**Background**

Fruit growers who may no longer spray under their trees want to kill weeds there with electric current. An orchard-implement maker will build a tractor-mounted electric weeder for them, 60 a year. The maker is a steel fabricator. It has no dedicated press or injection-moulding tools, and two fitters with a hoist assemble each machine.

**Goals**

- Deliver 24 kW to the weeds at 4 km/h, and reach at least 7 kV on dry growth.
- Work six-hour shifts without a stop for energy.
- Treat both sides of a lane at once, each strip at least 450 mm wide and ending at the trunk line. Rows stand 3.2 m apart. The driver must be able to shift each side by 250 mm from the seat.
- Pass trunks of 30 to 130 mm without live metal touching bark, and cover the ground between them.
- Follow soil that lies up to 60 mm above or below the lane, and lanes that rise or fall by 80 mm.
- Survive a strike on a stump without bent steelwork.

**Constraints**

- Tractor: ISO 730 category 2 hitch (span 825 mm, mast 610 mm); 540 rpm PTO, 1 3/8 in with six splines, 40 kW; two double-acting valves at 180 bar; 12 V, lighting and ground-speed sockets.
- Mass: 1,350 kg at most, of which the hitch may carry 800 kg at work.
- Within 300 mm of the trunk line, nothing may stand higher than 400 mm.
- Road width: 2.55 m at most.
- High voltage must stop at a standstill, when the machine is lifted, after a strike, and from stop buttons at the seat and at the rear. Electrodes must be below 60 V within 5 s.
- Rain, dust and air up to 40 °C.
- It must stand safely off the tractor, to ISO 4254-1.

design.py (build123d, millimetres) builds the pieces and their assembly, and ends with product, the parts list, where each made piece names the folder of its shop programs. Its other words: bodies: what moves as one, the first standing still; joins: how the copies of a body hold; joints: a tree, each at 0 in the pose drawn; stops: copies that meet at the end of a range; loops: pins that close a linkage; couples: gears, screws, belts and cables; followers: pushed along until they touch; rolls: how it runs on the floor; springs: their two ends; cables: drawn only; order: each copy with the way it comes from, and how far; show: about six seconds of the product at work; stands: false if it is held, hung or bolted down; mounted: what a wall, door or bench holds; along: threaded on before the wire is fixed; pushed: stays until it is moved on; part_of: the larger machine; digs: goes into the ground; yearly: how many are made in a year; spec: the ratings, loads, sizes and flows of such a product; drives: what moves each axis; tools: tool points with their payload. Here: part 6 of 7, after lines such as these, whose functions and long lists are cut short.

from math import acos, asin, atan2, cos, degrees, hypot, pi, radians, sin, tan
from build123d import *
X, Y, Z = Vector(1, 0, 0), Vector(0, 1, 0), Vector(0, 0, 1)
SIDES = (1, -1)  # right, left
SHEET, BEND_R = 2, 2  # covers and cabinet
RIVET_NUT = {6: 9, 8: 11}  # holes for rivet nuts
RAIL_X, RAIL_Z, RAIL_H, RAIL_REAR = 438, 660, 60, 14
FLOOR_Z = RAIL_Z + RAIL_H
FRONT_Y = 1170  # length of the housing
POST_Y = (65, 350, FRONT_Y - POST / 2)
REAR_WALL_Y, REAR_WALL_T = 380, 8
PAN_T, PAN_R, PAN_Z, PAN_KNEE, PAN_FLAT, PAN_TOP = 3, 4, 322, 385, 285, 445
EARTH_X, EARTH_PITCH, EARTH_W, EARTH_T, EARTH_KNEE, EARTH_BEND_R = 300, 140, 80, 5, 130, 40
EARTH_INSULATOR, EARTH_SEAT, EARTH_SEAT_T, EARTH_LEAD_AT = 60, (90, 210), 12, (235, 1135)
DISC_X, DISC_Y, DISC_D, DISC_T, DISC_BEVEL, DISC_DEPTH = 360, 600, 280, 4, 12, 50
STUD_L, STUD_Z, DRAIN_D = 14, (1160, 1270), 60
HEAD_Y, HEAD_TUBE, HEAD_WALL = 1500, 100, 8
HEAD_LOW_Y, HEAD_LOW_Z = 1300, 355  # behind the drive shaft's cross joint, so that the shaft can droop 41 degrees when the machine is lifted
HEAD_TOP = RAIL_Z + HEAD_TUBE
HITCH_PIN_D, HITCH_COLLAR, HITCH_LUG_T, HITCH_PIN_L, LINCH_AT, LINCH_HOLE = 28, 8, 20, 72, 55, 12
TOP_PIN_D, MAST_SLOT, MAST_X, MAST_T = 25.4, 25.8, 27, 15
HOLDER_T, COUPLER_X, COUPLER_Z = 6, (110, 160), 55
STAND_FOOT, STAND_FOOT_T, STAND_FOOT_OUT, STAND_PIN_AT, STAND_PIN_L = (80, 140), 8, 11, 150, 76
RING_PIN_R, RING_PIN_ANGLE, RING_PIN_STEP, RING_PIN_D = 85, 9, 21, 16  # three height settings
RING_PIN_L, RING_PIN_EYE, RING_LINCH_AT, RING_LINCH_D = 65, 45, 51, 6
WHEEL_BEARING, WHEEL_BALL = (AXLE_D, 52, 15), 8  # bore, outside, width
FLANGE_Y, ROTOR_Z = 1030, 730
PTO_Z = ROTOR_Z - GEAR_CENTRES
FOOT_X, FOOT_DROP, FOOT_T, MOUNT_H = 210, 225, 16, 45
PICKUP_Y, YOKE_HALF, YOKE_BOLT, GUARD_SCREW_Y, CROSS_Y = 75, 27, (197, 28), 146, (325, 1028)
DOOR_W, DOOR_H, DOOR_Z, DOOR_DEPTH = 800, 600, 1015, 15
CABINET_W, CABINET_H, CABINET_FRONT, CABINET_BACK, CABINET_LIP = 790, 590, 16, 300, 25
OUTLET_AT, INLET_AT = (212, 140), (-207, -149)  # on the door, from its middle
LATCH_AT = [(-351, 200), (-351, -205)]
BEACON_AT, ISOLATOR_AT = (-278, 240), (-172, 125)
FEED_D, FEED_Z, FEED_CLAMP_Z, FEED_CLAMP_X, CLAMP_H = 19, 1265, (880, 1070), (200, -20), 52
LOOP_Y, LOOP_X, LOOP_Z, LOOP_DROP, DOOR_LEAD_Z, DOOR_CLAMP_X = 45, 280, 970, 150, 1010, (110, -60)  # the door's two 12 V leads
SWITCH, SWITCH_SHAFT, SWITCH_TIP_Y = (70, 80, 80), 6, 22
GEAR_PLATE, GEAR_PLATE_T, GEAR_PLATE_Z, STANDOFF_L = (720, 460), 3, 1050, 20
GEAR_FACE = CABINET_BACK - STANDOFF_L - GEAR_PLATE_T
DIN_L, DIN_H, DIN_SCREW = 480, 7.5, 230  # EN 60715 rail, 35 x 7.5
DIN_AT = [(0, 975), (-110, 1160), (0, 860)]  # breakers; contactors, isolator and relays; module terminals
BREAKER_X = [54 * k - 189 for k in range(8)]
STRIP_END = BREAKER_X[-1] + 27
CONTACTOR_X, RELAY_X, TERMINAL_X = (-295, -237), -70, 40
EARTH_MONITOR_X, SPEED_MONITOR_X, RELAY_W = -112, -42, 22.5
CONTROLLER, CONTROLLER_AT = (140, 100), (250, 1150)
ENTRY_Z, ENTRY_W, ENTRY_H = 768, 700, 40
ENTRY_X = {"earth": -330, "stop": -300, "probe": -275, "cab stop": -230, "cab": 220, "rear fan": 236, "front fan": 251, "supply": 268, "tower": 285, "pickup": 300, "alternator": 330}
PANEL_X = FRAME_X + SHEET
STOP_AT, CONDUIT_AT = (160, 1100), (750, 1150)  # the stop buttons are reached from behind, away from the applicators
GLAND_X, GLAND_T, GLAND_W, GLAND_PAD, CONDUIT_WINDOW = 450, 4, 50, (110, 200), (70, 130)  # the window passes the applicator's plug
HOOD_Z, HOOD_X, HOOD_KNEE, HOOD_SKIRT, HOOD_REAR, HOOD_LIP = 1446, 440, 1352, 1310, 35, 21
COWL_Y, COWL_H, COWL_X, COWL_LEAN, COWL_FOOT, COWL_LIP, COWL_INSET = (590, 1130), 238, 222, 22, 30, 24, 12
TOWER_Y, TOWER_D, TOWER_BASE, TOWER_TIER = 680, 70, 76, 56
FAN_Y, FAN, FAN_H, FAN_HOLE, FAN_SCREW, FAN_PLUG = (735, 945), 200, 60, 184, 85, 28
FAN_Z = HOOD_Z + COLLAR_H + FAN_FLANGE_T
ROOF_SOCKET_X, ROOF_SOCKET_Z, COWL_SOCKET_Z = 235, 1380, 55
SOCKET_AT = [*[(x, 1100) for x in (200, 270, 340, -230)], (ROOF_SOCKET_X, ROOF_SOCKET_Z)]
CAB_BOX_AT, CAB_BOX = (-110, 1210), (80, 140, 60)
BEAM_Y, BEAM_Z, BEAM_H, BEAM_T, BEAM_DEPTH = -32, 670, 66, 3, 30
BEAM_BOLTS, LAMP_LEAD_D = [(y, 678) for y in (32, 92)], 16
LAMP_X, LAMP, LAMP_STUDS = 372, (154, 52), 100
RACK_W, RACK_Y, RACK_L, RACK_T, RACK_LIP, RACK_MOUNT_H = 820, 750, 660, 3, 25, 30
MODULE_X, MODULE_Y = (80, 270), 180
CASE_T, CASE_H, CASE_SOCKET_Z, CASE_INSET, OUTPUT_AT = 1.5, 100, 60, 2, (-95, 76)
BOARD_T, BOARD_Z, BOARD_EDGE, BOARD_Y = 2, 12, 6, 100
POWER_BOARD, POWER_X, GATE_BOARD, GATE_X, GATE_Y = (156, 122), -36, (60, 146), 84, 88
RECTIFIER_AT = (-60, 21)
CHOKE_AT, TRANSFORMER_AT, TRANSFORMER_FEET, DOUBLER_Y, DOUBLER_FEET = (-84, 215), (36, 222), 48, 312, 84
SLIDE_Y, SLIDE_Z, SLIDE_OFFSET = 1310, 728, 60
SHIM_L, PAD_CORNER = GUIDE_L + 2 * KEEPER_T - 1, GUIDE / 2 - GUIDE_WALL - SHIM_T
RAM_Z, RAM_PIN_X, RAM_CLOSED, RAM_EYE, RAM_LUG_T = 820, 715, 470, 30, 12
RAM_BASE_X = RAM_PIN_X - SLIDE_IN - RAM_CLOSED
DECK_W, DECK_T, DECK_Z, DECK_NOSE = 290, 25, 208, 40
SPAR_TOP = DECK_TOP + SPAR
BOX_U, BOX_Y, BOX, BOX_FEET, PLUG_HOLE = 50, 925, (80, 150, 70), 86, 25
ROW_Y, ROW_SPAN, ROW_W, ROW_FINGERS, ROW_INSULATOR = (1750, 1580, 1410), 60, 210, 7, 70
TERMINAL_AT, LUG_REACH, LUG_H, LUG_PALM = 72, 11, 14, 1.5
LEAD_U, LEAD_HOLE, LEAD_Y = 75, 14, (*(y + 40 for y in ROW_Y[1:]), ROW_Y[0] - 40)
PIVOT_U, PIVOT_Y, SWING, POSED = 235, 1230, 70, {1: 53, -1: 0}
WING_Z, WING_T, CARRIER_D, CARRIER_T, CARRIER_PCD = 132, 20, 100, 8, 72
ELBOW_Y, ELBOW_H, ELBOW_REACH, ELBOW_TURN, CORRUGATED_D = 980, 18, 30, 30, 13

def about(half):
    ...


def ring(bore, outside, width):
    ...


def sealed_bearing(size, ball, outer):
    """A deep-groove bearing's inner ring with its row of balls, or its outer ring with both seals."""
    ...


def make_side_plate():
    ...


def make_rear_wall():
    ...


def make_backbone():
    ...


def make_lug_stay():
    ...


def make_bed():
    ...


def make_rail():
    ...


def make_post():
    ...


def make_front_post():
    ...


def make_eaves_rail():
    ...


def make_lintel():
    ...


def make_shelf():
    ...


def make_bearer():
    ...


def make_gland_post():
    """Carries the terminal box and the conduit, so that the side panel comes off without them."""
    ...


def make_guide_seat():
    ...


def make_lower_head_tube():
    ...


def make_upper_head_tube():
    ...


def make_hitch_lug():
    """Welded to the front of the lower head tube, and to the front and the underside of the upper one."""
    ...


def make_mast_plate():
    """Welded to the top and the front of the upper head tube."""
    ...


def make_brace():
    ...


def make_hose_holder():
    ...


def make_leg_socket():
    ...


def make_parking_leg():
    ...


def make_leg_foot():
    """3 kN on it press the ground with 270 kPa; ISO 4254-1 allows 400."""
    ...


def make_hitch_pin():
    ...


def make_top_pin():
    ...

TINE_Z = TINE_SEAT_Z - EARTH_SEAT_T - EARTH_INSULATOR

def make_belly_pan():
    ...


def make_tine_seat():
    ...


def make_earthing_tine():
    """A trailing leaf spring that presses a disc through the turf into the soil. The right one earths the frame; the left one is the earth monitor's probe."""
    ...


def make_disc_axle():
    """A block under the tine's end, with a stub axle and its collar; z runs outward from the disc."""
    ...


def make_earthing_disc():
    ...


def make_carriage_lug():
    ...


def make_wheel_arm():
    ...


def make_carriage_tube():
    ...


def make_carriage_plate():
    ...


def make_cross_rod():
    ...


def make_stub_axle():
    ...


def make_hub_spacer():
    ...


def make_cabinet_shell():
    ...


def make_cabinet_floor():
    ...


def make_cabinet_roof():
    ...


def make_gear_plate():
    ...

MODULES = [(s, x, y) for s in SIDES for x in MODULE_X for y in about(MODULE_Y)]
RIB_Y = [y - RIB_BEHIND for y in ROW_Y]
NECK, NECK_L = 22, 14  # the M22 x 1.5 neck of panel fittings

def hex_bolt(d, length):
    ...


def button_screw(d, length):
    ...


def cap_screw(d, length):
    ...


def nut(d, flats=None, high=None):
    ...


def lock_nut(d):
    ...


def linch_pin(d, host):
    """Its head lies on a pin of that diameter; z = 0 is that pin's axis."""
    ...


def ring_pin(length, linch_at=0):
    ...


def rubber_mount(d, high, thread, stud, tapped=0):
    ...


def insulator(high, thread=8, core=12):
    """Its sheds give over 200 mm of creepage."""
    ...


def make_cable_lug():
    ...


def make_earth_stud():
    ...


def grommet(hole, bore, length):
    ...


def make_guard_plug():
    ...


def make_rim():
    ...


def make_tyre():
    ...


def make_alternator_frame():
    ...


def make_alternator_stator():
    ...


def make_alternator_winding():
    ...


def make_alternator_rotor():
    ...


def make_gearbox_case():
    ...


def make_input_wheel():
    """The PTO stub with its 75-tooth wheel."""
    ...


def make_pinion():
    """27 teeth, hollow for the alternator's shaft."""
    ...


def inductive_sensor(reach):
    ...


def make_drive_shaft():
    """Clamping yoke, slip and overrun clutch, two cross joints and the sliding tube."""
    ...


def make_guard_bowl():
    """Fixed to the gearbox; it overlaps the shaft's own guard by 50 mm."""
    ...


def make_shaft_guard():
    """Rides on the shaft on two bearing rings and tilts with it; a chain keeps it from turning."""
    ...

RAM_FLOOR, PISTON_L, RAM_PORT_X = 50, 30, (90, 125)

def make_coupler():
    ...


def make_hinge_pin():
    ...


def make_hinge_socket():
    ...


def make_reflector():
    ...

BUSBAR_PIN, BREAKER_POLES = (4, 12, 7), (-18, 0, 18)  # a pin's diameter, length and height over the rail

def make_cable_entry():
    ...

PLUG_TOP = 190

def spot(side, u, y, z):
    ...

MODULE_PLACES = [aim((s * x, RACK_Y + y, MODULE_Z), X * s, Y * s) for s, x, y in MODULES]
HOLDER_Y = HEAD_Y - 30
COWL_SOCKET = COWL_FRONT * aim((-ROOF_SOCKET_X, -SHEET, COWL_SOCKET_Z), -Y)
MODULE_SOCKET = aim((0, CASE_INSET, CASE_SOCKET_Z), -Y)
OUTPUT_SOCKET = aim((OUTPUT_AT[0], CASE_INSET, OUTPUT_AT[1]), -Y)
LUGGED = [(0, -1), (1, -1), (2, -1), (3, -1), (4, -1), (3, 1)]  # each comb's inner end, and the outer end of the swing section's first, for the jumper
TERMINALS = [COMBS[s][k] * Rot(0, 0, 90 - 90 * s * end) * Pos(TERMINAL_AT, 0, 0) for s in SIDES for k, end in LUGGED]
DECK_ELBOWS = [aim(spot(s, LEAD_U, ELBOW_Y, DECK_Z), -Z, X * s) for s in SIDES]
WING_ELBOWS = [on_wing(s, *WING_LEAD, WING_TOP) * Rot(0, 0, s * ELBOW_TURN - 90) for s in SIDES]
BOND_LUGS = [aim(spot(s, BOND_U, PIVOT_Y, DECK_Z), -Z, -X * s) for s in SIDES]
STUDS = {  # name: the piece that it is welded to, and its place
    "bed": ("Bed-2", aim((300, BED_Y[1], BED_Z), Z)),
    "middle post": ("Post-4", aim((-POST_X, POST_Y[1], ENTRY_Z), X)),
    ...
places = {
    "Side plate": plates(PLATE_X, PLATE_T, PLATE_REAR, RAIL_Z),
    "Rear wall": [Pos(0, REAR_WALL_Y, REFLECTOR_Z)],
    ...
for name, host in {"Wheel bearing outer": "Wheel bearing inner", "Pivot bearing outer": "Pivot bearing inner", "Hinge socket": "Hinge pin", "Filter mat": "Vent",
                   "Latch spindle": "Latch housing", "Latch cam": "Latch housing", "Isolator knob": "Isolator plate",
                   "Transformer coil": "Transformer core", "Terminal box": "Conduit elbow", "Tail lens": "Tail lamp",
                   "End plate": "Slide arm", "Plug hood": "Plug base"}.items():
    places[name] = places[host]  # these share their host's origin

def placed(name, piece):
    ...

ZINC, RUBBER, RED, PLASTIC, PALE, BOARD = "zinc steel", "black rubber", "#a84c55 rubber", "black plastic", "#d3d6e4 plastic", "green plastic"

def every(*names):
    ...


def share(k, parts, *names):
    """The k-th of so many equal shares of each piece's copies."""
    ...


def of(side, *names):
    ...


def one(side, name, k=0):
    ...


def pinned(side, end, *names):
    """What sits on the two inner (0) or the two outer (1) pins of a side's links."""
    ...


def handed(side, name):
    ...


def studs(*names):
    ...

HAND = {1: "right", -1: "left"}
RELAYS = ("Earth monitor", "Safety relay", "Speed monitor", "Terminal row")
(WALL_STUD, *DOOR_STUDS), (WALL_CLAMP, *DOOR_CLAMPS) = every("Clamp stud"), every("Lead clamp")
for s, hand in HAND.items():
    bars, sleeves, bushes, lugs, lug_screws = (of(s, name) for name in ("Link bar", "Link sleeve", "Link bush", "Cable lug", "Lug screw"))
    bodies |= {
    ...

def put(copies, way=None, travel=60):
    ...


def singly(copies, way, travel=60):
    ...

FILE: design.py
def axially(copies, travel=40, sign=1):
    """Screws, nuts and fittings come along their own axes; those of one direction in one step."""
    ways = {}
    for copy in copies:
        name, _, k = copy.rpartition("-")
        way = Plane(places[name][int(k) - 1]).z_dir * sign
        ways.setdefault(tuple(round(v, 4) + 0.0 for v in way), []).append(copy)
    return [put(some, way, travel) for way, some in ways.items()]


def group(name, steps, way, travel):
    return [{"group": name, "steps": steps}, put([f"@{name}"], way, travel)]


def module_steps(k):
    def its(*names):
        return share(k, len(MODULES), *names)

    out = X * MODULES[k][0]
    case = [put(its("Module case")), put(its("Case foot"), -Z), put(its("Case head"), Z), *axially(its("Module socket", "Output socket")), *axially(its("Module nut"))]
    return [put(its("Heat sink")), put(its("IGBT", "Rectifier", "Board spacer", "Choke", "Doubler"), out), put(its("Transformer core", "Transformer coil"), out),
            put(its("IGBT screw", "Rectifier screw", "Choke screw", "Coil screw"), out), put(its("Power board", "Gate board"), out), put(its("Board screw"), out, 20),
            put(its("Case seal"), out, 110), *group(f"case {k + 1}", case, out, 130), put(its("Fin duct"), -out, 70), *axially(its("Case screw"), 20)]


def link_steps(s, k):
    bars, sleeves, bushes = (share(2 * SIDES.index(s) + k, 4, name) for name in ("Link bar", "Link sleeve", "Link bush"))
    tail = [] if k else [put(of(s, "Link tail"), -Y * s, 130)]
    return [put(bars[:1]), *singly(sleeves, Y * s, 220), *tail, put(bars[1:], -Y * s, 40), *axially(bushes)]


def applicator_steps(s):
    def electrode(kind, k, row, screw):
        lugs = [put([copy for copy, (on, _) in zip(of(s, name), LUGGED) if on == row], Z) for name in ("Cable lug", "Lug screw")]
        steps = [put([one(s, f"{kind} comb", k)]), put([one(s, f"{kind} bar", k)], -Z), *lugs]
        return [*group(f"{HAND[s]} electrode {row + 1}", steps, -Z, 150), *axially(of(s, screw)[2 * k:2 * k + 2], 100)]

    def wing_row(k):
        return electrode("Wing", k, len(ROW_Y) + k, "Wing bar screw")

    def bearing(k, way):
        return put([one(s, "Pivot bearing outer", k), one(s, "Pivot bearing inner", k)], way, 40)

    def rib(k):
        steps = [put([one(s, "Runner rib", k)]), put([*of(s, "Rib nut")[2 * k:2 * k + 2], one(s, "Tie nut", k)], Y, 25)]
        return group(f"{HAND[s]} rib {k + 1}", steps, -Z, 60)

    pivot = [put(of(s, "Pivot housing")), bearing(0, -Z), put([one(s, "Pivot spacer")], Z, 40), bearing(1, Z)]
    wing = [put(of(s, "Pivot shaft")), put(of(s, "Carrier"), -Z, 20), put(of(s, "Wing"), -Z), *axially(of(s, "Carrier screw", "Wing elbow")), put(of(s, "Feeler"), Z), *axially(of(s, "Feeler screw")),
            put(of(s, "Wing insulator"), -Z), *axially(of(s, "Wing screw")), *wing_row(1), *wing_row(0),
            put([handed(s, "wing flap")], -Z, 8), put(of(s, "Wing strip"), -Z, 15), *axially(of(s, "Wing flap screw"), 32)]
    anchor = [put(of(s, "Spring anchor")), put([one(s, "Anchor nut")], -Y)]
    return [put(of(s, "Deck")), put([handed(s, "spar")], Z), *axially(of(s, "Spar plug")), put(of(s, "Rivet nut"), -X * s, 20), put(of(s, "Lead bushing", "Deck elbow"), -Z),
            put(of(s, "Spar sleeve"), Z, 100), put([handed(s, "holder leg")], Z), *axially(of(s, "Break sensor")), *axially(of(s, "Spar bolt", "Holder leg bolt"), 170), *axially(of(s, "Spar washer")),
            *axially(of(s, "Spar nut")), *axially(of(s, "Nut cap")), put(of(s, "Plug rivet nut", "Spar grommet"), Z, 20), put(of(s, "Plug base", "Plug hood"), Z), *axially(of(s, "Plug screw")),
            *group(f"{HAND[s]} pivot", pivot, Z, 40), *axially(of(s, "Housing screw", "Bond screw"), 50), *axially(of(s, "Bond lug")), *axially(of(s, "Bond nut")),
            *[step for k in range(len(RIB_Y)) for step in rib(k)], *axially(of(s, "Rib screw"), 65), *axially(of(s, "Buffer"), 50), *axially(of(s, "Buffer washer")), *axially(of(s, "Buffer nut")),
            put(of(s, "Damper post"), Z), *axially(of(s, "Damper post screw")), *group(f"{HAND[s]} wing", wing, -Z, 130),
            put([one(s, "Pivot spacer", 1)], Z), put(of(s, "Spring lever"), Z), *axially(of(s, "Pivot washer")), *axially(of(s, "Pivot nut", "Spring post")),
            put(of(s, "Damper tube", "Damper rod"), Z), *axially(of(s, "Damper screw")),
            put(of(s, "Anchor bracket"), Z), *axially(of(s, "Anchor screw")), *group(f"{HAND[s]} anchor", anchor, Y, 45), put([one(s, "Anchor nut", 1)], -Y),
            put([handed(s, "spring")], Z), put(of(s, "Catch housing", "Catch bolt"), Z), *axially(of(s, "Cover post", "Catch screw")), put(of(s, "Applicator cover"), Z, 110), *axially(of(s, "Cover screw", "Cover cap")),
            put(of(s, "Row insulator"), -Z), *axially(of(s, "Deck screw"), 50), *[step for k in reversed(range(len(ROW_Y))) for step in electrode("Row", k, k, "Row screw")],
            put(of(s, "Flap"), -Y, 350), put(of(s, "Flap strip"), -Z, 15), *axially(of(s, "Flap screw"), 27),
            *group(f"{HAND[s]} runner", [put(of(s, "Runner")), put(of(s, "Runner nut"), X * s, 30)], X * s, 60), *axially(of(s, "Runner screw", "Tie screw"), 65), put(of(s, "Side wall"), -X * s),
            *group(f"{HAND[s]} wall strip", [put(of(s, "Wall strip")), put(of(s, "Wall clip"), -X * s)], -X * s, 60), *axially(of(s, "Wall screw"))]


def side_steps(s):
    def pins(end):
        return [*axially(pinned(s, end, "Link pin"), 290), *axially(pinned(s, end, "Link washer")), *axially(pinned(s, end, "Link nut"))]

    out = X * s
    slide = [put(of(s, "Slide arm")), put(of(s, "Hanger"), -Z), put(of(s, "Rod lug"), Z), put(of(s, "End plate"), out), put(of(s, "Bracket web"), -Z),
             put([one(s, "Bracket cheek")], -Y * s), put([one(s, "Bracket cheek", 1)], Y * s),
             *group(f"{HAND[s]} screw", [put(of(s, "Height screw")), put(of(s, "Height nut"), out, 60)], -out, 50)]
    holder = [put(of(s, "Holder web")), put(of(s, "Holder cheek"), -out)]
    return [*group(f"{HAND[s]} slide", slide, out, 950), put(of(s, "Cylinder barrel", "Cylinder rod"), Z), put(of(s, "Cylinder shim"), Z),
            *axially(of(s, "Cylinder bolt"), 90), *axially(of(s, "Cylinder nut"), 31),
            *group(f"{HAND[s]} upper link", link_steps(s, 0), out, 220), *group(f"{HAND[s]} lower link", link_steps(s, 1), out, 220), *pins(0),
            *group(f"{HAND[s]} holder", holder, out, 80), *pins(1),
            *group(f"{HAND[s]} applicator", applicator_steps(s), out, 200), *axially(of(s, "Holder sleeve")), *axially(of(s, "Holder washer")),
            *axially(of(s, "Holder bolt", "Shear bolt"), 50), *axially(of(s, "Holder nut", "Shear nut"))]


def wheel_steps(s):
    def bearing(k):
        return [one(s, "Wheel bearing outer", k), one(s, "Wheel bearing inner", k)]

    wheel = [put(of(s, "Rim", "Tyre")), put(bearing(0), -X * s), put(of(s, "Hub spacer"), X * s, 90), put(bearing(1), X * s)]
    return [*group(f"{HAND[s]} wheel", wheel, X * s, 170), *axially(of(s, "Wheel washer")), *axially(of(s, "Wheel nut"))]


def tine_steps(s):
    tine = [put(of(s, "Earthing tine")), put(of(s, "Tine lug"), Z), *axially(of(s, "Tine lug screw")), *axially(of(s, "Tine nut")),
            put(of(s, "Disc axle", "Earthing disc"), -Z), *axially(of(s, "Disc bolt"))]
    return [*group(f"{HAND[s]} tine", tine, -Z, 60), *axially(of(s, "Tine bolt"))]


def leg_steps(s):
    leg = [put(of(s, "Parking leg")), put(of(s, "Leg foot"), -Z)]
    return [*group(f"{HAND[s]} leg", leg, -Z, 680), *axially(of(s, "Leg pin", "Leg stop bolt"), 90), *axially(of(s, "Leg stop nut"))]


def panel_steps(s):
    panel = [put([handed(s, "panel")]), *axially(studs(f"{HAND[s]} panel")), *axially(of(s, "Stop button")), *axially(of(s, "Stop nut"))]
    return [{"put": of(s, "Terminal box"), "path": [Y * 130, X * s * 80]}, *axially(of(s, "Conduit elbow")), *group(f"{HAND[s]} panel", panel, X * s, 70)]


frame_steps = [
    put(["Side plate-1"]), put(every("Rear wall", "Bed", "Lower head tube"), -X), put(every("Backbone"), -X), put(["Side plate-2"], -X), put(every("Upper head tube", "Rail"), Z),
    put(every("Guide seat"), Z), put(every("Tine seat"), -Z), put(every("Hitch lug"), Y), put(every("Mast plate", "Hose holder"), Z), put(["Brace-1"], X), put(["Brace-2"], -X),
    put(["Leg socket-1"], X), put(["Leg socket-2"], -X), put(every("Carriage lug"), -Y), put(every("Lug stay"), -Y), put(every("Shelf"), Z), put(every("Post", "Front post", "Gland post"), Z), put(["Bearer-1"], -X), put(["Bearer-2"], X),
    put(every("Eaves rail"), Z), put(every("Lintel"), Z), *axially(studs(*[name for name in STUDS if "post" in name], "bed")),
    *axially(every("Post rivet nut", "Front rivet nut", "Eaves rivet nut", "Rail rivet nut", "Apron rivet nut", "Wall grommet"), 20, -1),
]
carriage_steps = [put(every("Carriage tube")), put(["Wheel arm-1"], X), put(["Wheel arm-2"], -X),
                  *axially(every("Stub axle"), 60), *axially(every("Axle washer")), *axially(every("Axle nut"))]
generator_steps = [put(every("Alternator frame", "Alternator stator", "Alternator winding", "Alternator rotor", "Alternator bearing")),
                   put(every("Gearbox case", "Input wheel", "Pinion", "Gearbox bearing", "Gearbox seal"), Y, 120), *axially(every("Flange bolt", "Speed pickup"))]
guide_steps = [put(["Guide-1"]), put(every("Guide foot"), -Z), put(["Guide-2"], Z), put(every("Base lug"), Z),
               *[step for s in SIDES for step in (put([one(s, "Pad keeper")], X * s), *singly(of(s, "Pad shim", "Side shim", "Slide pad"), -X * s, SHIM_L + 20), put([one(s, "Pad keeper", 1)], -X * s))],
               *axially(every("Keeper screw", "Pad screw"))]
pan_steps = [put(every("Belly pan")), put(every("Pan grommet"), Z)]
rack_steps = [put(["Rack tray-1"]), *axially(studs("rack")), put(every("Edge guard"), Z), put(every("Rack mount"), -Z), *axially(every("Rack screw")),
              *[step for k in range(len(MODULES)) for step in group(f"module {k + 1}", module_steps(k), Z, 400)],
              *axially(every("Module foot screw")), put(every("Rack lid"), Z), *axially(every("Module head screw")), put(every("Plenum seal"), Z)]
gear_steps = [put(every("Gear plate")), put(every("DIN rail"), -Y), *axially(every("Rail screw")), *axially(every("Rail nut")), *singly(every("Breaker"), X, 480), put(every("Busbar"), Z, 30),
              *singly(every("Contactor"), X, 480), put(every("Isolator switch", "Isolator shaft"), X, 480), *singly(every(*RELAYS, "Module terminals"), X, 480),
              *axially(every("Controller spacer", "Cable clamp")), put(every("Controller board"), -Y), *axially(every("Controller screw", "Clamp nut"))]
cabinet_steps = [put(every("Cabinet shell")), put(every("Cabinet floor"), -Z), put(every("Cabinet roof"), Z), put(every("Hinge pin"), X), *axially([*studs("cabinet", "terminals", "hinge side"), WALL_STUD]),
                 put(every("Gear standoff"), Y, 30), put(every("Cable entry"), Y, 30)]
door_steps = [put(every("Door")), put(every("Hinge socket"), X), put(every("Stay tab"), Y), *axially(studs("door") + DOOR_STUDS), *axially(DOOR_CLAMPS), put(every("Door gasket"), Y),
              put(every("Latch housing", "Latch spindle"), -Y), put(every("Isolator plate", "Isolator knob"), -Y), put(every("Door lamp"), -Y),
              put(every("Door nut"), Y)]
cam_steps = [{"put": share(k, 2, name), "path": [Y * 80, Vector(INLET_AT[0] - x, 0, INLET_AT[1] - z), -Y * 160]}
             for name in ("Latch cam", "Latch screw") for k, (x, z) in enumerate(LATCH_AT)]
stay_step = {"put": every("Stay tab screw"), "path": [Z * 40, Y * 80, Z * (DOOR_Z + OUTLET_AT[1] - FLOOR_Z - 80), -Y * 180]}
cowl_steps = [put(every("Cowl")), put(["Cowl frame-2"], Y), put(["Cowl frame-1"], -Z, 250), *axially(every("Cowl rivet nut"), 20, -1), put(every("Cowl end"), -Z, 250),
              *group("cowl front", [put(every("Cowl front")), *axially(every("Cowl socket")), *axially(every("Cowl socket nut"))], Y, 60),
              *axially(every("Cowl screw", "Cowl centre screw")), put(every("Tower base", "Yellow tier", "Green tier", "Red tier"), Z), *axially(every("Tower nut")),
              *[{"put": [mat], "path": [Y * 15, -Z * 250]} for mat in every("End filter")],
              *[{"put": of(s, "Side filter"), "path": [-X * s * 20, -Z * 250]} for s in SIDES]]
hood_steps = [put(every("Hood")), *axially(studs("hood")), put(every("Fan collar"), Z), put(every("Fan flange"), Z), put(every("Cowl nut"), Z, 30)]
order = [
    *frame_steps, *axially(every("Hitch pin"), 70), *axially(every("Hitch nut")), put(every("Top pin"), -X, 120), *axially(every("Linch pin", "Top linch pin"), 50),
    *axially(every("Coupler", "Reflector")), *axially(every("Coupler nut", "Reflector screw", "Earth test screw")), *leg_steps(1), *leg_steps(-1),
    put(every("Tine insulator"), -Z), *axially(every("Insulator bolt")),
    *group("carriage", carriage_steps, -Y, 200), put(every("Cross rod"), X, 440), *axially(every("Rod nut")), *axially(every("Ring pin"), 60), *axially(every("Ring linch pin"), 25),
    *axially(every("Carriage plate")), *axially(every("Carriage bolt")), *wheel_steps(1), *wheel_steps(-1),
    *axially(every("Generator mount")), *axially(every("Generator mount nut")), *group("generator set", generator_steps, Z, 1100), *axially(every("Generator bolt")),
    *group("guides", guide_steps, Z, 200), *[{"put": of(s, "Guide bolt"), "path": [-Z * 40, -X * s * 100, Y * 450]} for s in SIDES],
    put(every("Guard bowl"), Y, 450), put(every("Drive shaft", "Shaft guard"), Y, 450), *axially(every("Yoke bolt", "Guard screw"), 120), *axially(every("Guard plug")),
    *group("pan", pan_steps, -Z, 130), *axially(every("Pan screw")), *tine_steps(1), *tine_steps(-1),
    *group("rack", rack_steps, Z, 400), *axially(every("Rack nut")),
    *group("cabinet", cabinet_steps, -Y, 320), *axially(every("Cabinet bolt")), *group("gear plate", gear_steps, -Y, 300), *axially([*every("Gear plate screw"), WALL_CLAMP]),
    *axially(every("Stay post")), {"put": every("Stay tube", "Stay rod"), "path": [Z * 20, -Y * 160]}, *axially(every("Stay post screw")),
    {"group": "door", "steps": door_steps}, {"put": ["@door"], "path": [Z * 21, -Y * 120]}, stay_step, *cam_steps, put(every("Vent", "Filter mat", "Vent fan"), -Y, 80),
    *side_steps(1), *side_steps(-1),
    *group("front wall", [put(every("Front wall")), *axially(studs("front wall")), *axially(every("Harness socket")), *axially(every("Socket nut"))], Z, 300), *axially(every("Front screw", "Cab box"), 20),
    *panel_steps(1), *panel_steps(-1), *axially(every("Panel screw")),
    *group("rear beam", [put(every("Rear beam")), put(every("Tail lamp", "Tail lens"), -Y), *axially(every("Lamp nut")),
                         put(every("Lead guard"), Y), *axially(every("Lead guard screw"))], -Y, 120), *axially(every("Beam bolt")),
    *group("apron", [put(every("Apron")), *axially(every("Apron screen"), 40, -1), *axially(every("Screen screw"), 20), *axially(every("Screen nut"))], Z, 60),
    *axially(every("Apron screw")), *group("hood", hood_steps, Z, 150), *axially(every("Hood screw")),
    put(every("Roof fan"), Z), *axially(every("Fan screw"), 75), *group("cowl", cowl_steps, Z, 120), *axially(every("Cowl bolt")),
]

# ---------------------------------------------------------------- cables and hoses

def clipped(body, d, *way, bend=4):
    """A cable's points along straight runs on one body; its corners are rounded to so many diameters."""
    way = [Vector(p) for p in way]
    runs = [(b - a).normalized() for a, b in zip(way, way[1:])]
    points = [[body, way[0], runs[0]]]
    for corner, before, after in zip(way[1:], runs, runs[1:]):
        half = radians(before.get_angle(after)) / 2
        cut, middle = bend * d * tan(half), corner + (after - before).normalized() * bend * d * (1 / cos(half) - 1)
        points += [[body, corner - before * cut, before], [body, middle, (before + after).normalized()], [body, corner + after * cut, after]]
    return [*points, [body, way[-1], runs[-1]]]


def cable(d, finish, *parts):
    return {"d": d, "finish": finish, "through": [point for part in parts for point in part]}


def fixed(d, finish, *way):
    return cable(d, finish, clipped("frame", d, *way))


def arch(d, finish, a, b, way, high):
    """From one terminal over to another."""
    return fixed(d, finish, a, Vector(a) + way * high, Vector(b) + way * high, b)


def stud(name):
    return (STUDS[name][1] * Pos(0, 0, STUD_L)).position


def pad(x, z):
    return Vector(CONTROLLER_AT[0] + x, GEAR_FACE - BOARD_Z - BOARD_T, CONTROLLER_AT[1] + z)


def from_tine(s, z):
    """From a tine's lug past its insulator, and up through the belly pan."""
    x, y = EARTH_LEAD_AT
    return [(s * (EARTH_X - LUG_REACH), HEAD_LOW_Y, TINE_Z + LUG_H), (s * (EARTH_X - LUG_REACH), HEAD_LOW_Y, TINE_Z + 42), (s * x, HEAD_LOW_Y, TINE_Z + 42), (s * x, y, TINE_Z + 42), (s * x, y, z)]


def entering(name, lane):
    """From a lane beside the alternator down to the entry plate."""
    return [(ENTRY_X[name], 520, lane), (ENTRY_X[name], 400, ENTRY_Z)]


def to_controller(name, y, socket):
    return [(ENTRY_X[name], y, ENTRY_Z), (ENTRY_X[name], y, 1000), (socket.X, y, socket.Z - 50), (socket.X, y, socket.Z), socket]


def to_relay(name, y, x, z):
    """From the entry plate up beside the breakers, and over them to a relay's lower terminals."""
    return [(ENTRY_X[name], y, ENTRY_Z), (ENTRY_X[name], y, z), (x, y, z), (x, y, RELAY_Z[0])]

def module_cables(k, place):
    def wire(d, finish, *way):
        return fixed(d, finish, *[(place * Pos(*p)).position for p in way])

    def link(d, finish, a, b, z):
        return wire(d, finish, a, (*a[:2], z), (*b[:2], z), b)

    def on(board_x, x, y):
        return board_x + x, {POWER_X: BOARD_Y, GATE_X: GATE_Y}[board_x] + y, BOARD_Z + BOARD_T

    side, x, y = MODULES[k]
    breaker, plug = side * MODULE_BREAKERS[x, y], (place * MODULE_SOCKET * Pos(0, 0, 38)).position
    outlet, up, level = (place * OUTPUT_SOCKET * Pos(0, 0, 38)).position, RACK_Y - 8 + y / 20, CONDUIT_AT[1] - (x - sum(MODULE_X) / 2) / 6
    riser = side * (x + OUTPUT_AT[1] + 10)
    (bridge_x, bridge_y), bus, (choke_x, choke_y), (coil_x, coil_y) = RECTIFIER_AT, on(GATE_X, -8, -66), CHOKE_AT, TRANSFORMER_AT
    volts, warmth = on(GATE_X, 24, -53), on(GATE_X, 24, -43)
    return [
        fixed(8, SHEATH, (breaker, 240, BREAKER_Z[0]), (breaker, 240, STRIP_Z[1])),
        fixed(12, SHEATH, (breaker, 240, STRIP_Z[0]), (breaker, 240, ENTRY_Z), (breaker, 370, ENTRY_Z), (breaker, 370, LANE_Z), (plug.X, plug.Y, LANE_Z), plug),
        wire(4, SHEATH, (-4, 16, CASE_SOCKET_Z), (-4, 36, CASE_SOCKET_Z), (bridge_x + 10, bridge_y + 9, CASE_SOCKET_Z), (bridge_x + 10, bridge_y + 9, 23)),
        *[link(3, SHEATH, (bridge_x - 10, bridge_y + dy, 23), on(POWER_X, x, -52), z) for dy, x, z in ((-9, -60, 54), (9, -52.4, 44))],
        wire(4, SIGNAL, (4, 16, CASE_SOCKET_Z), (4, 40, CASE_SOCKET_Z), (*bus[:2], CASE_SOCKET_Z), bus),
        link(3, SIGNAL, on(GATE_X, -14, 56), on(POWER_X, -45, 3), 72), link(3, SIGNAL, on(GATE_X, 14, 56), on(POWER_X, 45, 3), 52), link(3, SIGNAL, on(GATE_X, 24, -18), on(POWER_X, 72, 36.5), 42),
        link(4, LITZ, on(POWER_X, 34, 52), (choke_x + 14, choke_y - 14, 40), 62), link(4, LITZ, (choke_x + 14, choke_y + 14, 40), (coil_x - 30, coil_y + 14, 74), 92),
        link(4, LITZ, (coil_x - 30, coil_y - 14, 74), on(POWER_X, 56, 52), 92), link(4, HIGH_VOLTS, (coil_x + 30, coil_y + 14, 74), (coil_x + 20, DOUBLER_Y - 10, 56), 92),
        link(3, SIGNAL, (66, DOUBLER_Y, 56), volts, 88), wire(3, SIGNAL, (coil_x + 39, coil_y, 70), (warmth[0], coil_y, 70), (*warmth[:2], 70), warmth),
        wire(3, EARTH, (0, 16, CASE_SOCKET_Z - 6), (0, 30, CASE_SOCKET_Z - 6), (0, 30, 0)),
        wire(5, HIGH_VOLTS, (-60, DOUBLER_Y, 56), (-60, DOUBLER_Y, 80), (OUTPUT_AT[0], 270, 80), (OUTPUT_AT[0], 16, OUTPUT_AT[1])),
        fixed(7, HIGH_VOLTS, outlet, outlet - Z * 30, (riser, up, outlet.Z - 30), (riser, up, level), (side * (GLAND_X - GLAND_T - 50), up, level)),
    ]


def side_cables(s):
    def at(u, y, z):
        return spot(s, u, y, z)

    def feed(k, u, y):
        """From the plug along the spar, and down through the deck."""
        (du, dy), z = ((-7, 4), (0, 7), (7, 4), (-4, -5))[k], SPAR_TOP - 28 - 9 * k
        return [at(BOX_U + du, BOX_Y + dy, SPAR_TOP + BOX[2] - 5), at(BOX_U + du, BOX_Y + dy, z), at(u, BOX_Y + 90, z), at(u, y, z)]

    hand, applicator, elbow = HAND[s], f"{HAND[s]} applicator", Vector(s * (GLAND_X + 34), CONDUIT_AT[0], CONDUIT_AT[1] - 55)
    plug, ram_y = at(BOX_U, BOX_Y, SPAR_TOP + PLUG_TOP), SLIDE_Y + s * SLIDE_OFFSET
    lugs = [(place * Pos(LUG_REACH, 0, LUG_H)).position for place in TERMINALS[len(LUGGED) * SIDES.index(s):]]
    # The conduit hangs free between elbow and plug, in a loop that the slide's stroke takes up.
    runs = [cable(CONDUIT_D, RUBBER, [["frame", elbow, -Z], ["frame", (elbow.X, 900, 920), (0, 0.9, -0.6)], ["frame", (s * 515, 1050, 745), (s * 0.35, 0, -0.9)],
                                      ["frame", (s * 635, 935, 632), (s * 0.6, -0.8, -0.15)], [f"{hand} slide", (s * 790, 805, CONDUIT_SAG[s]), (s, -0.1, 0.15)]],
                  clipped(applicator, CONDUIT_D, plug + (-s * 105, -75, 125), plug + Z * 135, plug, bend=3.5))]
    for k, hole in zip((1, 2, 0), LEAD_Y):
        runs.append(cable(5, HIGH_VOLTS, clipped(applicator, 5, *feed(k, LEAD_U, hole), at(LEAD_U, hole, DECK_Z - 14), lugs[k] + Z * 14, lugs[k])))
    # The swing section's lead lies in a corrugated conduit under the deck: 257 mm between its elbows, which are 187 to 219 apart; it bends to 50 mm at the least.
    deck, wing, bond = (Plane(two[SIDES.index(s)]) for two in (DECK_ELBOWS, WING_ELBOWS, BOND_LUGS))
    runs += [cable(5, HIGH_VOLTS, clipped(applicator, 5, at(BOX_U + 4, BOX_Y - 5, SPAR_TOP + BOX[2] - 5), at(BOX_U + 4, BOX_Y - 5, SPAR_TOP - 30),
                                                   at(LEAD_U, ELBOW_Y, SPAR_TOP - 30), at(LEAD_U, ELBOW_Y, DECK_Z + 32))),
             cable(CORRUGATED_D, RUBBER, [[applicator, deck.from_local_coords((ELBOW_REACH, 0, ELBOW_H)), deck.x_dir], [f"{hand} swing", wing.from_local_coords((ELBOW_REACH, 0, ELBOW_H)), -wing.x_dir]]),
             cable(5, HIGH_VOLTS, clipped(f"{hand} swing", 5, wing.origin - Z * WING_T, lugs[3])),
             cable(5, HIGH_VOLTS, clipped(f"{hand} swing", 5, lugs[5], lugs[5] + Z * 42, lugs[4] + Z * 42, lugs[4])),
             cable(4, EARTH, clipped(applicator, 4, *feed(3, LEAD_U, PIVOT_Y), at(LEAD_U, PIVOT_Y, DECK_Z - 20), at(LEAD_U + 30, PIVOT_Y, DECK_Z - 20), at(LEAD_U + 60, PIVOT_Y, DECK_Z - 3.5),
                                     bond.from_local_coords((LUG_REACH + LUG_H, 0, 3.5))))]
    sensor = places["Break sensor"][SIDES.index(s)].position + X * s * 35
    runs.append(cable(4, SHEATH, clipped(applicator, 4, sensor, sensor + X * s * 18, sensor + (s * 18, -45, 0), at(BOX_U, BOX_Y + 130, SPAR_TOP + 35), at(BOX_U, BOX_Y + BOX[1] / 2, SPAR_TOP + 35))))
    runs.append(fixed(4, SIGNAL, *[(s * x, y, z) for x, y, z in ((408, CONDUIT_AT[0] - 60, CONDUIT_AT[1]), (408, STOP_AT[0] - 7, CONDUIT_AT[1]), (408, STOP_AT[0] - 7, STOP_AT[1]), (STOP_X, STOP_AT[0] - 7, STOP_AT[1]))]))
    for port, coupler, top in zip(RAM_PORT_X, COUPLER_X[::-1], (RAM_Z + 130, RAM_Z + 170)):
        x, z = s * (RAM_BASE_X + port), HEAD_TOP + COUPLER_Z
        runs.append(fixed(13, RUBBER, (x, ram_y, RAM_Z + 55), (x, ram_y, top), (s * coupler, 1390, top), (s * coupler, 1390, z), (s * coupler, HOLDER_Y + HOLDER_T - 24, z)))
    return runs


def to_door(start, beside, *door_way):
    """Hangs in a loop between two clamps beside the hinges: 320 mm long, it spans 62 with the door shut and 180 with it open."""
    x, y, low = CABINET_W / 2 - SHEET - CLAMP_H, SHEET + CLAMP_H + beside, LOOP_Z - 8
    return cable(4, SHEATH, clipped("frame", 4, start, start - Y * 70, (x, 150, DOOR_LEAD_Z - beside), (x, LOOP_Y + beside, DOOR_LEAD_Z - beside), (x, LOOP_Y + beside, low)),
                 [["frame", ((x + LOOP_X) / 2, (LOOP_Y + beside + y) / 2, low - LOOP_DROP), -X]],
                 clipped("door", 4, (LOOP_X, y, low), (LOOP_X, y, DOOR_LEAD_Z), (door_way[0][0], y, DOOR_LEAD_Z), *door_way))


SHEATH, SIGNAL, HIGH_VOLTS, LITZ, EARTH = RUBBER, "#8b8e94 rubber", "#d8621c rubber", "#b5522e rubber", "#7d9a2c rubber"
LANE_Z, CONDUIT_D, CONDUIT_SAG = 945, 30, {1: 628, -1: 615}
BREAKER_Z, SWITCH_Z, CONTACTOR_Z, RELAY_Z, TERMINAL_Z, STRIP_Z = ([DIN_AT[rail][1] + z for z in about(high / 2)] for rail, high in ((0, 85), (1, SWITCH[1]), (1, 110), (1, 100), (1, 62), (2, 62)))
MODULE_BREAKERS = dict(zip([(x, y) for x in MODULE_X for y in (MODULE_Y, -MODULE_Y)], BREAKER_X[4:]))
SWITCH_X, FEED_Y, SOCKET_Y, STOP_X = ISOLATOR_AT[0], GEAR_FACE - CLAMP_H, FRONT_Y + SHEET - NECK_L, PANEL_X - NECK_L
(CAB_X, SOCKET_Z), (SUPPLY_X, _), (LIGHTS_X, _), (CAB_STOP_X, _), _ = SOCKET_AT
CAB_BOX_GLAND = Vector(CAB_BOX_AT[0], FRONT_Y + CAB_BOX[2] / 2, CAB_BOX_AT[1] - CAB_BOX[1] / 2)
COWL_PLUG = COWL_SOCKET.position

# Supply rails
#   400 V three-phase, 43 A, from the alternator's 50 A breaker and residual-current trip: 4 x 10 mm2 (90 C; 61 A in air at 50 C) to the isolator on the gear plate, two contactors in series,
#     busbar, eight C10 breakers (7.4 A side by side at 45 C), module terminals, 4 x 1.5 mm2 to each module (5.4 A)
#   540 V DC, 6 A in each module, from its rectifier, on 40 uF of film: the half bridge drives 100 uH and 0.94 uF, resonant at 16.4 kHz, from 18 kHz up; 13 A give 3.1 kW.
#     The gate board's processor regulates to 8 kV, 3 kW and 16 A at most, and cuts back on a hot winding; at 28 A peak or 8.6 kV its comparator latches both drivers off
#   up to 8 kV DC from each doubler: 3 kW from 6 to 7.7 kV, 0.5 A below that. The terminal box has four leads, which plug into the modules of its side from below;
#     by conduit and plug, plus goes to the first and third comb, minus to the second and to the swing section, whose combs a jumper joins.
#     Both poles float, so that the working current goes from comb to comb, and only leakage reaches the frame
#   Earth: straps from the alternator's star point to the right disc and the frame, and from the frame to rack, cabinet, module terminals, door and covers;
#     a core of its cable earths each module's heat sink, one of the conduit each spar and pivot
#   12 V, 10 A, from the tractor by the middle one of the three right front sockets: fused terminal row, controller, safety relay and monitors;
#     with CAN, by the module terminals and four cores of each module cable, the gate boards' processors
#   12 V, 1 A, the enable, from a contact of the safety relay: by the module terminals and a further core, the gate drivers of all modules
#   12 V, 1 A, from the tractor's lighting socket: the two tail lamps
#   180 bar from the tractor's two double-acting valves: two hoses to each cylinder, whose flow regulators limit it to 80 mm/s, and its relief valves to 65 bar
# Controller outputs, each a MOSFET with its own cable: roof fans 2 x 1.8 A (J4), contactor coils 1.4 A through the safety relay (J4), door fan 0.5 A (J4), tower and door lamp (J5).
#   Fans and tower are reached by the top front socket. The red tier is lit while any module reads over 60 V at its output
# Controller inputs (J6): speed pickup, the safety relay's state; J2 is CAN to the cab by the inner right front socket, J3 CAN to the modules
#   Each CAN plug, on the controller and on the gate boards, has a 24 V TVS array to ground
# The safety relay drops both contactors and the enable, whatever the controller does: the bridges stop at once, the combs are under 60 V in 2.3 s and the links in 4.3 s.
#   In series in its two channels lie the two stop buttons, and the driver's in the cab box (left front socket), whose other button resets the relay;
#   the two break sensors, by the plugs' pilot contacts, which open when an applicator breaks away;
#   the speed monitor, which reads the tractor's ground speed (ISO 11786) by a core of the cab box's lead, and opens at a standstill;
#   the earth monitor, which opens at 50 V between the frame and the left disc, or when its test current through both discs and the soil (about 350 ohm each)
#   stops for 0.5 s, as it does when the machine is lifted
# Cooling: the roof fans draw about 0.2 m3/s through 690 cm2 of louvres and slots and the mats in the cowl, and blow it down through the modules' fins (1.6 kW, 7 K);
#   it then passes the alternator (3.2 kW, 13 K more) and leaves under the front wall
cables = [
    cable(FEED_D, SHEATH, clipped("frame", FEED_D, (270, FLANGE_Y - 420, ENTRY_Z), (270, 570, ENTRY_Z), *[(ENTRY_X["alternator"], y, z) for y, z in ((490, ENTRY_Z), (FEED_Y, ENTRY_Z), (FEED_Y, FEED_Z))],
                                  (SWITCH_X, FEED_Y, FEED_Z), (SWITCH_X, FEED_Y, SWITCH_Z[1]), bend=3.3)),
    *[arch(6, SHEATH, (SWITCH_X, y, SWITCH_Z[0]), (CONTACTOR_X[0], y, CONTACTOR_Z[0]), -Z, 34) for y in (217, 228, 239)],
    *[arch(6, SHEATH, *[(x, y, CONTACTOR_Z[1]) for x in CONTACTOR_X], Z, 34) for y in (200, 220, 240)],
    *[fixed(6, SHEATH, *[(x + pole, 250, z) for x, z in ((CONTACTOR_X[1], CONTACTOR_Z[0]), (CONTACTOR_X[1], CONTACTOR_Z[0] - 20), (BREAKER_X[0], BREAKER_Z[1] + 20), (BREAKER_X[0], BREAKER_Z[1]))])
      for pole in BREAKER_POLES],
    *[run for k, place in enumerate(MODULE_PLACES) for run in module_cables(k, place)],
    *side_cables(1), *side_cables(-1),
    fixed(6, EARTH, *from_tine(1, PAN_Z + 35), (EARTH_LEAD_AT[0], 800, PAN_Z + 35), (EARTH_LEAD_AT[0], 800, ROTOR_Z - 70)),
    fixed(5, HIGH_VOLTS, *from_tine(-1, 840), *entering("probe", 840), *to_relay("probe", 185, EARTH_MONITOR_X, 1052)),
    fixed(4, ZINC, (0, FLANGE_Y + 520, PTO_Z + 38), (0, HEAD_Y, RAIL_Z)),  # the shaft guard's chain; it hangs slack
    fixed(6, EARTH, stud("bed"), stud("bed") + Z * 70, (272, 812, 600), (272, 812, ROTOR_Z - 70)),
    fixed(6, EARTH, stud("middle post"), (ENTRY_X["earth"], POST_Y[1], ENTRY_Z), (ENTRY_X["earth"], stud("cabinet").Y, ENTRY_Z), stud("cabinet")),
    fixed(6, EARTH, stud("terminals"), (-STRIP_END, stud("terminals").Y, DIN_AT[2][1])),
    fixed(6, EARTH, stud("rack post"), stud("rack post") + X * 34, (stud("rack").X, stud("rack").Y, stud("rack post").Z), stud("rack")),
    cable(6, EARTH, [["frame", stud("hinge side"), -X], ["frame", (305, 70, 1095), -Z], ["door", stud("door"), -Y]]),
    *[fixed(6, EARTH, a, (s * 378, a.Y, a.Z), (s * 378, b.Y, b.Z), b) for s, hand in HAND.items() for a, b in [(stud(f"{hand} post 0"), stud(f"{hand} panel"))]],
    # The hood's strap has slack for lifting the hood 200 mm, and is undone at the post.
    fixed(6, EARTH, stud("right post 1"), stud("right post 1") - X * 30, (360, 1135, 1190), (300, 1120, 1190), (300, 1120, 1340), stud("hood") - Z * 40, stud("hood")),
    fixed(6, EARTH, stud("left post 1"), stud("left post 1") + X * 26, (-378, 1100, STUD_Z[1]), stud("front wall") - Y * 56, stud("front wall")),
    # 12 V and signals
    fixed(9, SHEATH, (SUPPLY_X, SOCKET_Y, SOCKET_Z), (SUPPLY_X, 1115, SOCKET_Z), (SUPPLY_X, 1115, 860), *entering("supply", 860), (ENTRY_X["supply"], 175, ENTRY_Z),
          (ENTRY_X["supply"], 175, 1045), (TERMINAL_X + 40, 260, 1045), (TERMINAL_X + 40, 260, TERMINAL_Z[0])),
    fixed(7, SIGNAL, (CAB_X, SOCKET_Y, SOCKET_Z), (CAB_X, 1115, SOCKET_Z), (CAB_X, 1115, 880), *entering("cab", 880), *to_controller("cab", 215, pad(-48, 42))),
    fixed(5, SIGNAL, (211, FLANGE_Y + PICKUP_Y, PTO_Z), (330, FLANGE_Y + PICKUP_Y, PTO_Z), (330, FLANGE_Y + PICKUP_Y, 840), *entering("pickup", 840), *to_controller("pickup", 225, pad(42, 42))),
    # Nothing is wired through hood or rack lid: a jumper with a plug at each end goes from the front wall to the cowl, and the fans' leads have 200 mm of slack.
    *[fixed(5, SHEATH, (FAN / 2 + FAN_PLUG, y, FAN_Z + FAN_H / 2), (x, y, FAN_Z + FAN_H / 2), (x, y, HOOD_Z + 200), (x, 1020, HOOD_Z + 200), COWL_PLUG + (dx, -80, -3), COWL_PLUG + (dx, -NECK_L, -3))
      for y, x, dx in zip(FAN_Y, (180, 160), (5, -5))],
    fixed(5, SIGNAL, (0, TOWER_Y, HOOD_Z + COWL_H - NECK_L), (0, TOWER_Y, HOOD_Z + 195), (120, 1070, HOOD_Z + 195), COWL_PLUG + (0, -45, 5), COWL_PLUG + (0, -NECK_L, 5)),
    fixed(9, SHEATH, COWL_PLUG + Y * 38, *[(ROOF_SOCKET_X, FRONT_Y + y, z) for y, z in ((85, COWL_PLUG.Z), (85, ROOF_SOCKET_Z), (40, ROOF_SOCKET_Z))]),
    *[fixed(5, finish, *[(ROOF_SOCKET_X + dx, y, z) for y, z in ((SOCKET_Y, ROOF_SOCKET_Z), (1115, ROOF_SOCKET_Z), (1115, lane))], *entering(name, lane), *to_controller(name, 235, pad(x, -37)))
      for name, finish, dx, lane, x in (("rear fan", SHEATH, -6, 905, -49), ("front fan", SHEATH, 0, 885, -39), ("tower", SIGNAL, 6, 918, 29))],
    fixed(5, SIGNAL, *[(s * x, y, STOP_AT[1] + 5) for s in SIDES for x, y in ((STOP_X, STOP_AT[0]), (408, STOP_AT[0]), (408, 315))[::s]]),
    fixed(5, SIGNAL, *[(x, y, STOP_AT[1] - 5) for x, y in ((-STOP_X, STOP_AT[0]), (-408, STOP_AT[0]), (-408, 315), (ENTRY_X["stop"], 335))], (ENTRY_X["stop"], 335, ENTRY_Z),
          *to_relay("stop", 195, RELAY_X, 1060)),
    fixed(7, SIGNAL, (CAB_STOP_X, SOCKET_Y, SOCKET_Z), (CAB_STOP_X, 1115, SOCKET_Z), (CAB_STOP_X, 1115, 880), *entering("cab stop", 880), *to_relay("cab stop", 186, SPEED_MONITOR_X, 1040)),
    fixed(7, SIGNAL, (CAB_STOP_X, FRONT_Y + 40, SOCKET_Z), (CAB_STOP_X, FRONT_Y + 75, SOCKET_Z), (CAB_STOP_X, FRONT_Y + 75, 1030), (CAB_BOX_GLAND.X, CAB_BOX_GLAND.Y, 1030), CAB_BOX_GLAND),  # 5 m long
    *[fixed(4, SIGNAL, (x + s * half, 230, DIN_AT[1][1]), (RELAY_X - s * RELAY_W / 2, 230, DIN_AT[1][1])) for x, s, half in ((EARTH_MONITOR_X, 1, RELAY_W), (SPEED_MONITOR_X, -1, RELAY_W / 2))],
    fixed(6, SIGNAL, (TERMINAL_X, 235, TERMINAL_Z[0]), (TERMINAL_X, 235, 1090), (TERMINAL_X, 150, 1090), (TERMINAL_X, 150, DIN_AT[2][1]), (TERMINAL_X, GEAR_FACE - DIN_H - 62, DIN_AT[2][1])),
    fixed(4, SHEATH, *[(RELAY_X + 7, y, z) for y, z in ((212, RELAY_Z[0]), (212, 1088), (150, 1088), (150, DIN_AT[2][1]), (GEAR_FACE - DIN_H - 62, DIN_AT[2][1]))]),  # enable
    *[arch(3, SIGNAL, (RELAY_X, y, RELAY_Z[1]), (x + 18, y, CONTACTOR_Z[1]), Z, high) for x, y, high in zip(CONTACTOR_X, (262, 252), (50, 30))],
    arch(4, SHEATH, (RELAY_X, 255, RELAY_Z[0]), (TERMINAL_X - 40, 255, TERMINAL_Z[0]), -Z, 40),
    *[fixed(d, finish, start, (start[0], start[1], z), (socket.X, y, z), (socket.X, y, socket.Z), socket) for d, finish, start, y, z, socket in (
        (6, SHEATH, (TERMINAL_X + 52, 255, TERMINAL_Z[0]), 185, 1062, pad(0, -37)),
        (4, SIGNAL, (RELAY_X, 230, RELAY_Z[0]), 222, 1079, pad(-29, -37)),
        (4, SIGNAL, (TERMINAL_X + 40, 255, TERMINAL_Z[1]), 235, 1230, pad(-28, 42)),
        (4, SIGNAL, (RELAY_X, 215, RELAY_Z[1]), 235, 1238, pad(49, 42)))],
    to_door(pad(-19, -37), -2.1, (INLET_AT[0] + 100, 38, DOOR_Z + INLET_AT[1]), (INLET_AT[0] + 60, 38, DOOR_Z + INLET_AT[1])),
    to_door(pad(49, -37), 2.1, (BEACON_AT[0], CLAMP_H, DOOR_Z + BEACON_AT[1]), (BEACON_AT[0], NECK_L, DOOR_Z + BEACON_AT[1])),
    fixed(5, SHEATH, (LIGHTS_X, SOCKET_Y, SOCKET_Z), (LIGHTS_X, 1115, SOCKET_Z), (LAMP_X + 3, 1115, 900), (LAMP_X + 3, 1115, BEAM_Z), (LAMP_X + 3, BEAM_Y, BEAM_Z)),
    arch(5, SHEATH, (LAMP_X - 3, BEAM_Y, BEAM_Z), (-LAMP_X, BEAM_Y, BEAM_Z), Y, 55),
]


def both(joint, to):
    return {f"{hand} {joint}": to for hand in HAND.values()}


def driven(far):
    return {"roll": far, "pto": 360 + 1.5 * far, **both("disc", round(degrees(far / (DISC_D / 2))))}


if __name__ == "__main__":
    assembly = Compound(children=[
        *placed("Side plate", make_side_plate()),  # Side plate
        *placed("Rear wall", make_rear_wall()),  # Rear wall
        *placed("Backbone", make_backbone()),  # Backbone
        *placed("Lug stay", make_lug_stay()),  # Lug stay
        *placed("Bed", make_bed()),  # Bed
        *placed("Rail", make_rail()),  # Rail
        *placed("Post", make_post()),  # Post
        *placed("Front post", make_front_post()),  # Front post
        *placed("Eaves rail", make_eaves_rail()),  # Eaves rail
        *placed("Lintel", make_lintel()),  # Lintel
        *placed("Shelf", make_shelf()),  # Shelf
        *placed("Bearer", make_bearer()),  # Bearer
        *placed("Gland post", make_gland_post()),  # Gland post
        *placed("Guide seat", make_guide_seat()),  # Guide seat
        *placed("Lower head tube", make_lower_head_tube()),  # Lower head tube
        *placed("Upper head tube", make_upper_head_tube()),  # Upper head tube
        *placed("Hitch lug", make_hitch_lug()),  # Hitch lug
        *placed("Mast plate", make_mast_plate()),  # Mast plate
        *placed("Brace", make_brace()),  # Brace
        *placed("Hose holder", make_hose_holder()),  # Hose holder
        *placed("Leg socket", make_leg_socket()),  # Leg socket
        *placed("Carriage lug", make_carriage_lug()),  # Carriage lug
        *placed("Tine seat", make_tine_seat()),  # Tine seat
        *placed("Earth stud", make_earth_stud()),  # Earth stud
        *placed("Post rivet nut", ring(8, RIVET_NUT[8], 16)),  # Post rivet nut
        *placed("Front rivet nut", ring(8, RIVET_NUT[8], 16)),  # Front rivet nut
        *placed("Eaves rivet nut", ring(8, RIVET_NUT[8], 16)),  # Eaves rivet nut
        *placed("Rail rivet nut", ring(8, RIVET_NUT[8], 16)),  # Rail rivet nut
        *placed("Apron rivet nut", ring(6, RIVET_NUT[6], 14)),  # Apron rivet nut
        *placed("Wall grommet", grommet(LAMP_LEAD_D, 12, REAR_WALL_T + 3)),  # Wall grommet
        *placed("Hitch pin", make_hitch_pin()),  # Hitch pin
        *placed("Hitch nut", lock_nut(24)),  # Hitch nut
        *placed("Top pin", make_top_pin()),  # Top pin
        *placed("Linch pin", linch_pin(11, HITCH_PIN_D)),  # Linch pin
        *placed("Top linch pin", linch_pin(11, TOP_PIN_D)),  # Top linch pin
        *placed("Coupler", make_coupler()),  # Coupler
        *placed("Coupler nut", nut(NECK, 27, 6)),  # Coupler nut
        *placed("Parking leg", make_parking_leg()),  # Parking leg
        *placed("Leg foot", make_leg_foot()),  # Leg foot
        *placed("Leg stop bolt", hex_bolt(8, 65)),  # Leg stop bolt
        *placed("Leg stop nut", lock_nut(8)),  # Leg stop nut
        *placed("Leg pin", ring_pin(STAND_PIN_L)),  # Leg pin
        *placed("Belly pan", make_belly_pan()),  # Belly pan
        *placed("Pan screw", button_screw(8, 12)),  # Pan screw
        *placed("Earthing tine", make_earthing_tine()),  # Earthing tine
        *placed("Tine bolt", hex_bolt(12, 20)),  # Tine bolt
        *placed("Tine insulator", insulator(EARTH_INSULATOR, 12, 22)),  # Tine insulator
        *placed("Insulator bolt", hex_bolt(12, 25)),  # Insulator bolt
        *placed("Pan grommet", grommet(LEAD_HOLE, 7, PAN_T + 3)),  # Pan grommet
        *placed("Tine lug", make_cable_lug()),  # Tine lug
        *placed("Tine lug screw", cap_screw(6, 16)),  # Tine lug screw
        *placed("Tine nut", lock_nut(6)),  # Tine nut
        *placed("Disc axle", make_disc_axle()),  # Disc axle
        *placed("Earthing disc", make_earthing_disc()),  # Earthing disc
        *placed("Disc bolt", hex_bolt(10, 25)),  # Disc bolt
        *placed("Reflector", make_reflector()),  # Reflector
        *placed("Reflector screw", button_screw(6, 16)),  # Reflector screw
        *placed("Earth test screw", hex_bolt(8, 12)),  # Earth test screw
        *placed("Wheel arm", make_wheel_arm()),  # Wheel arm
        *placed("Carriage tube", make_carriage_tube()),  # Carriage tube
        *placed("Carriage plate", make_carriage_plate()),  # Carriage plate
        *placed("Carriage bolt", hex_bolt(10, 20)),  # Carriage bolt
        *placed("Cross rod", make_cross_rod()),  # Cross rod
        *placed("Rod nut", lock_nut(16)),  # Rod nut
        *placed("Ring pin", ring_pin(RING_PIN_L, RING_LINCH_AT)),  # Ring pin
        *placed("Ring linch pin", linch_pin(RING_LINCH_D, RING_PIN_D)),  # Ring linch pin
        *placed("Stub axle", make_stub_axle()),  # Stub axle
        *placed("Axle washer", ring(25, 44, 4)),  # Axle washer
        *placed("Axle nut", nut(24)),  # Axle nut
        *placed("Rim", make_rim()),  # Rim
        *placed("Tyre", make_tyre()),  # Tyre
        *placed("Wheel bearing inner", sealed_bearing(WHEEL_BEARING, WHEEL_BALL, outer=False)),  # Wheel bearing inner
        *placed("Wheel bearing outer", sealed_bearing(WHEEL_BEARING, WHEEL_BALL, outer=True)),  # Wheel bearing outer
        *placed("Hub spacer", make_hub_spacer()),  # Hub spacer
        *placed("Wheel washer", ring(20.5, 33, 3)),  # Wheel washer
        *placed("Wheel nut", lock_nut(20)),  # Wheel nut
        *placed("Generator mount", rubber_mount(100, MOUNT_H, 16, 30, 22)),  # Generator mount
        *placed("Generator mount nut", lock_nut(16)),  # Generator mount nut
        *placed("Generator bolt", hex_bolt(16, 35)),  # Generator bolt
        *placed("Alternator frame", make_alternator_frame()),  # Alternator frame
        *placed("Alternator stator", make_alternator_stator()),  # Alternator stator
        *placed("Alternator winding", make_alternator_winding()),  # Alternator winding
        *placed("Alternator rotor", make_alternator_rotor()),  # Alternator rotor
        *placed("Alternator bearing", ring(50.05, 90, 20)),  # Alternator bearing
        *placed("Gearbox case", make_gearbox_case()),  # Gearbox case
        *placed("Input wheel", make_input_wheel()),  # Input wheel
        *placed("Pinion", make_pinion()),  # Pinion
        *placed("Gearbox bearing", ring(50.05, 90, 20)),  # Gearbox bearing
        *placed("Gearbox seal", ring(47.6, 72, 8)),  # Gearbox seal
        *placed("Flange bolt", hex_bolt(10, 35)),  # Flange bolt
        *placed("Speed pickup", inductive_sensor(21)),  # Speed pickup
        *placed("Drive shaft", make_drive_shaft()),  # Drive shaft
        *placed("Shaft guard", make_shaft_guard()),  # Shaft guard
        *placed("Guard bowl", make_guard_bowl()),  # Guard bowl
        *placed("Yoke bolt", hex_bolt(10, 55)),  # Yoke bolt
        *placed("Guard screw", button_screw(6, 12)),  # Guard screw
        *placed("Guard plug", make_guard_plug()),  # Guard plug
        *placed("Cabinet shell", make_cabinet_shell()),  # Cabinet shell
        *placed("Cabinet floor", make_cabinet_floor()),  # Cabinet floor
        *placed("Cabinet roof", make_cabinet_roof()),  # Cabinet roof
        *placed("Cabinet bolt", hex_bolt(10, 12)),  # Cabinet bolt
        *placed("Hinge pin", make_hinge_pin()),  # Hinge pin
        *placed("Hinge socket", make_hinge_socket()),  # Hinge socket
        *placed("Cable entry", make_cable_entry()),  # Cable entry
        *placed("Gear standoff", ring(6, 8.7, STANDOFF_L)),  # Gear standoff
        *placed("Gear plate", make_gear_plate()),  # Gear plate
        *placed("Gear plate screw", button_screw(6, 12)),  # Gear plate screw
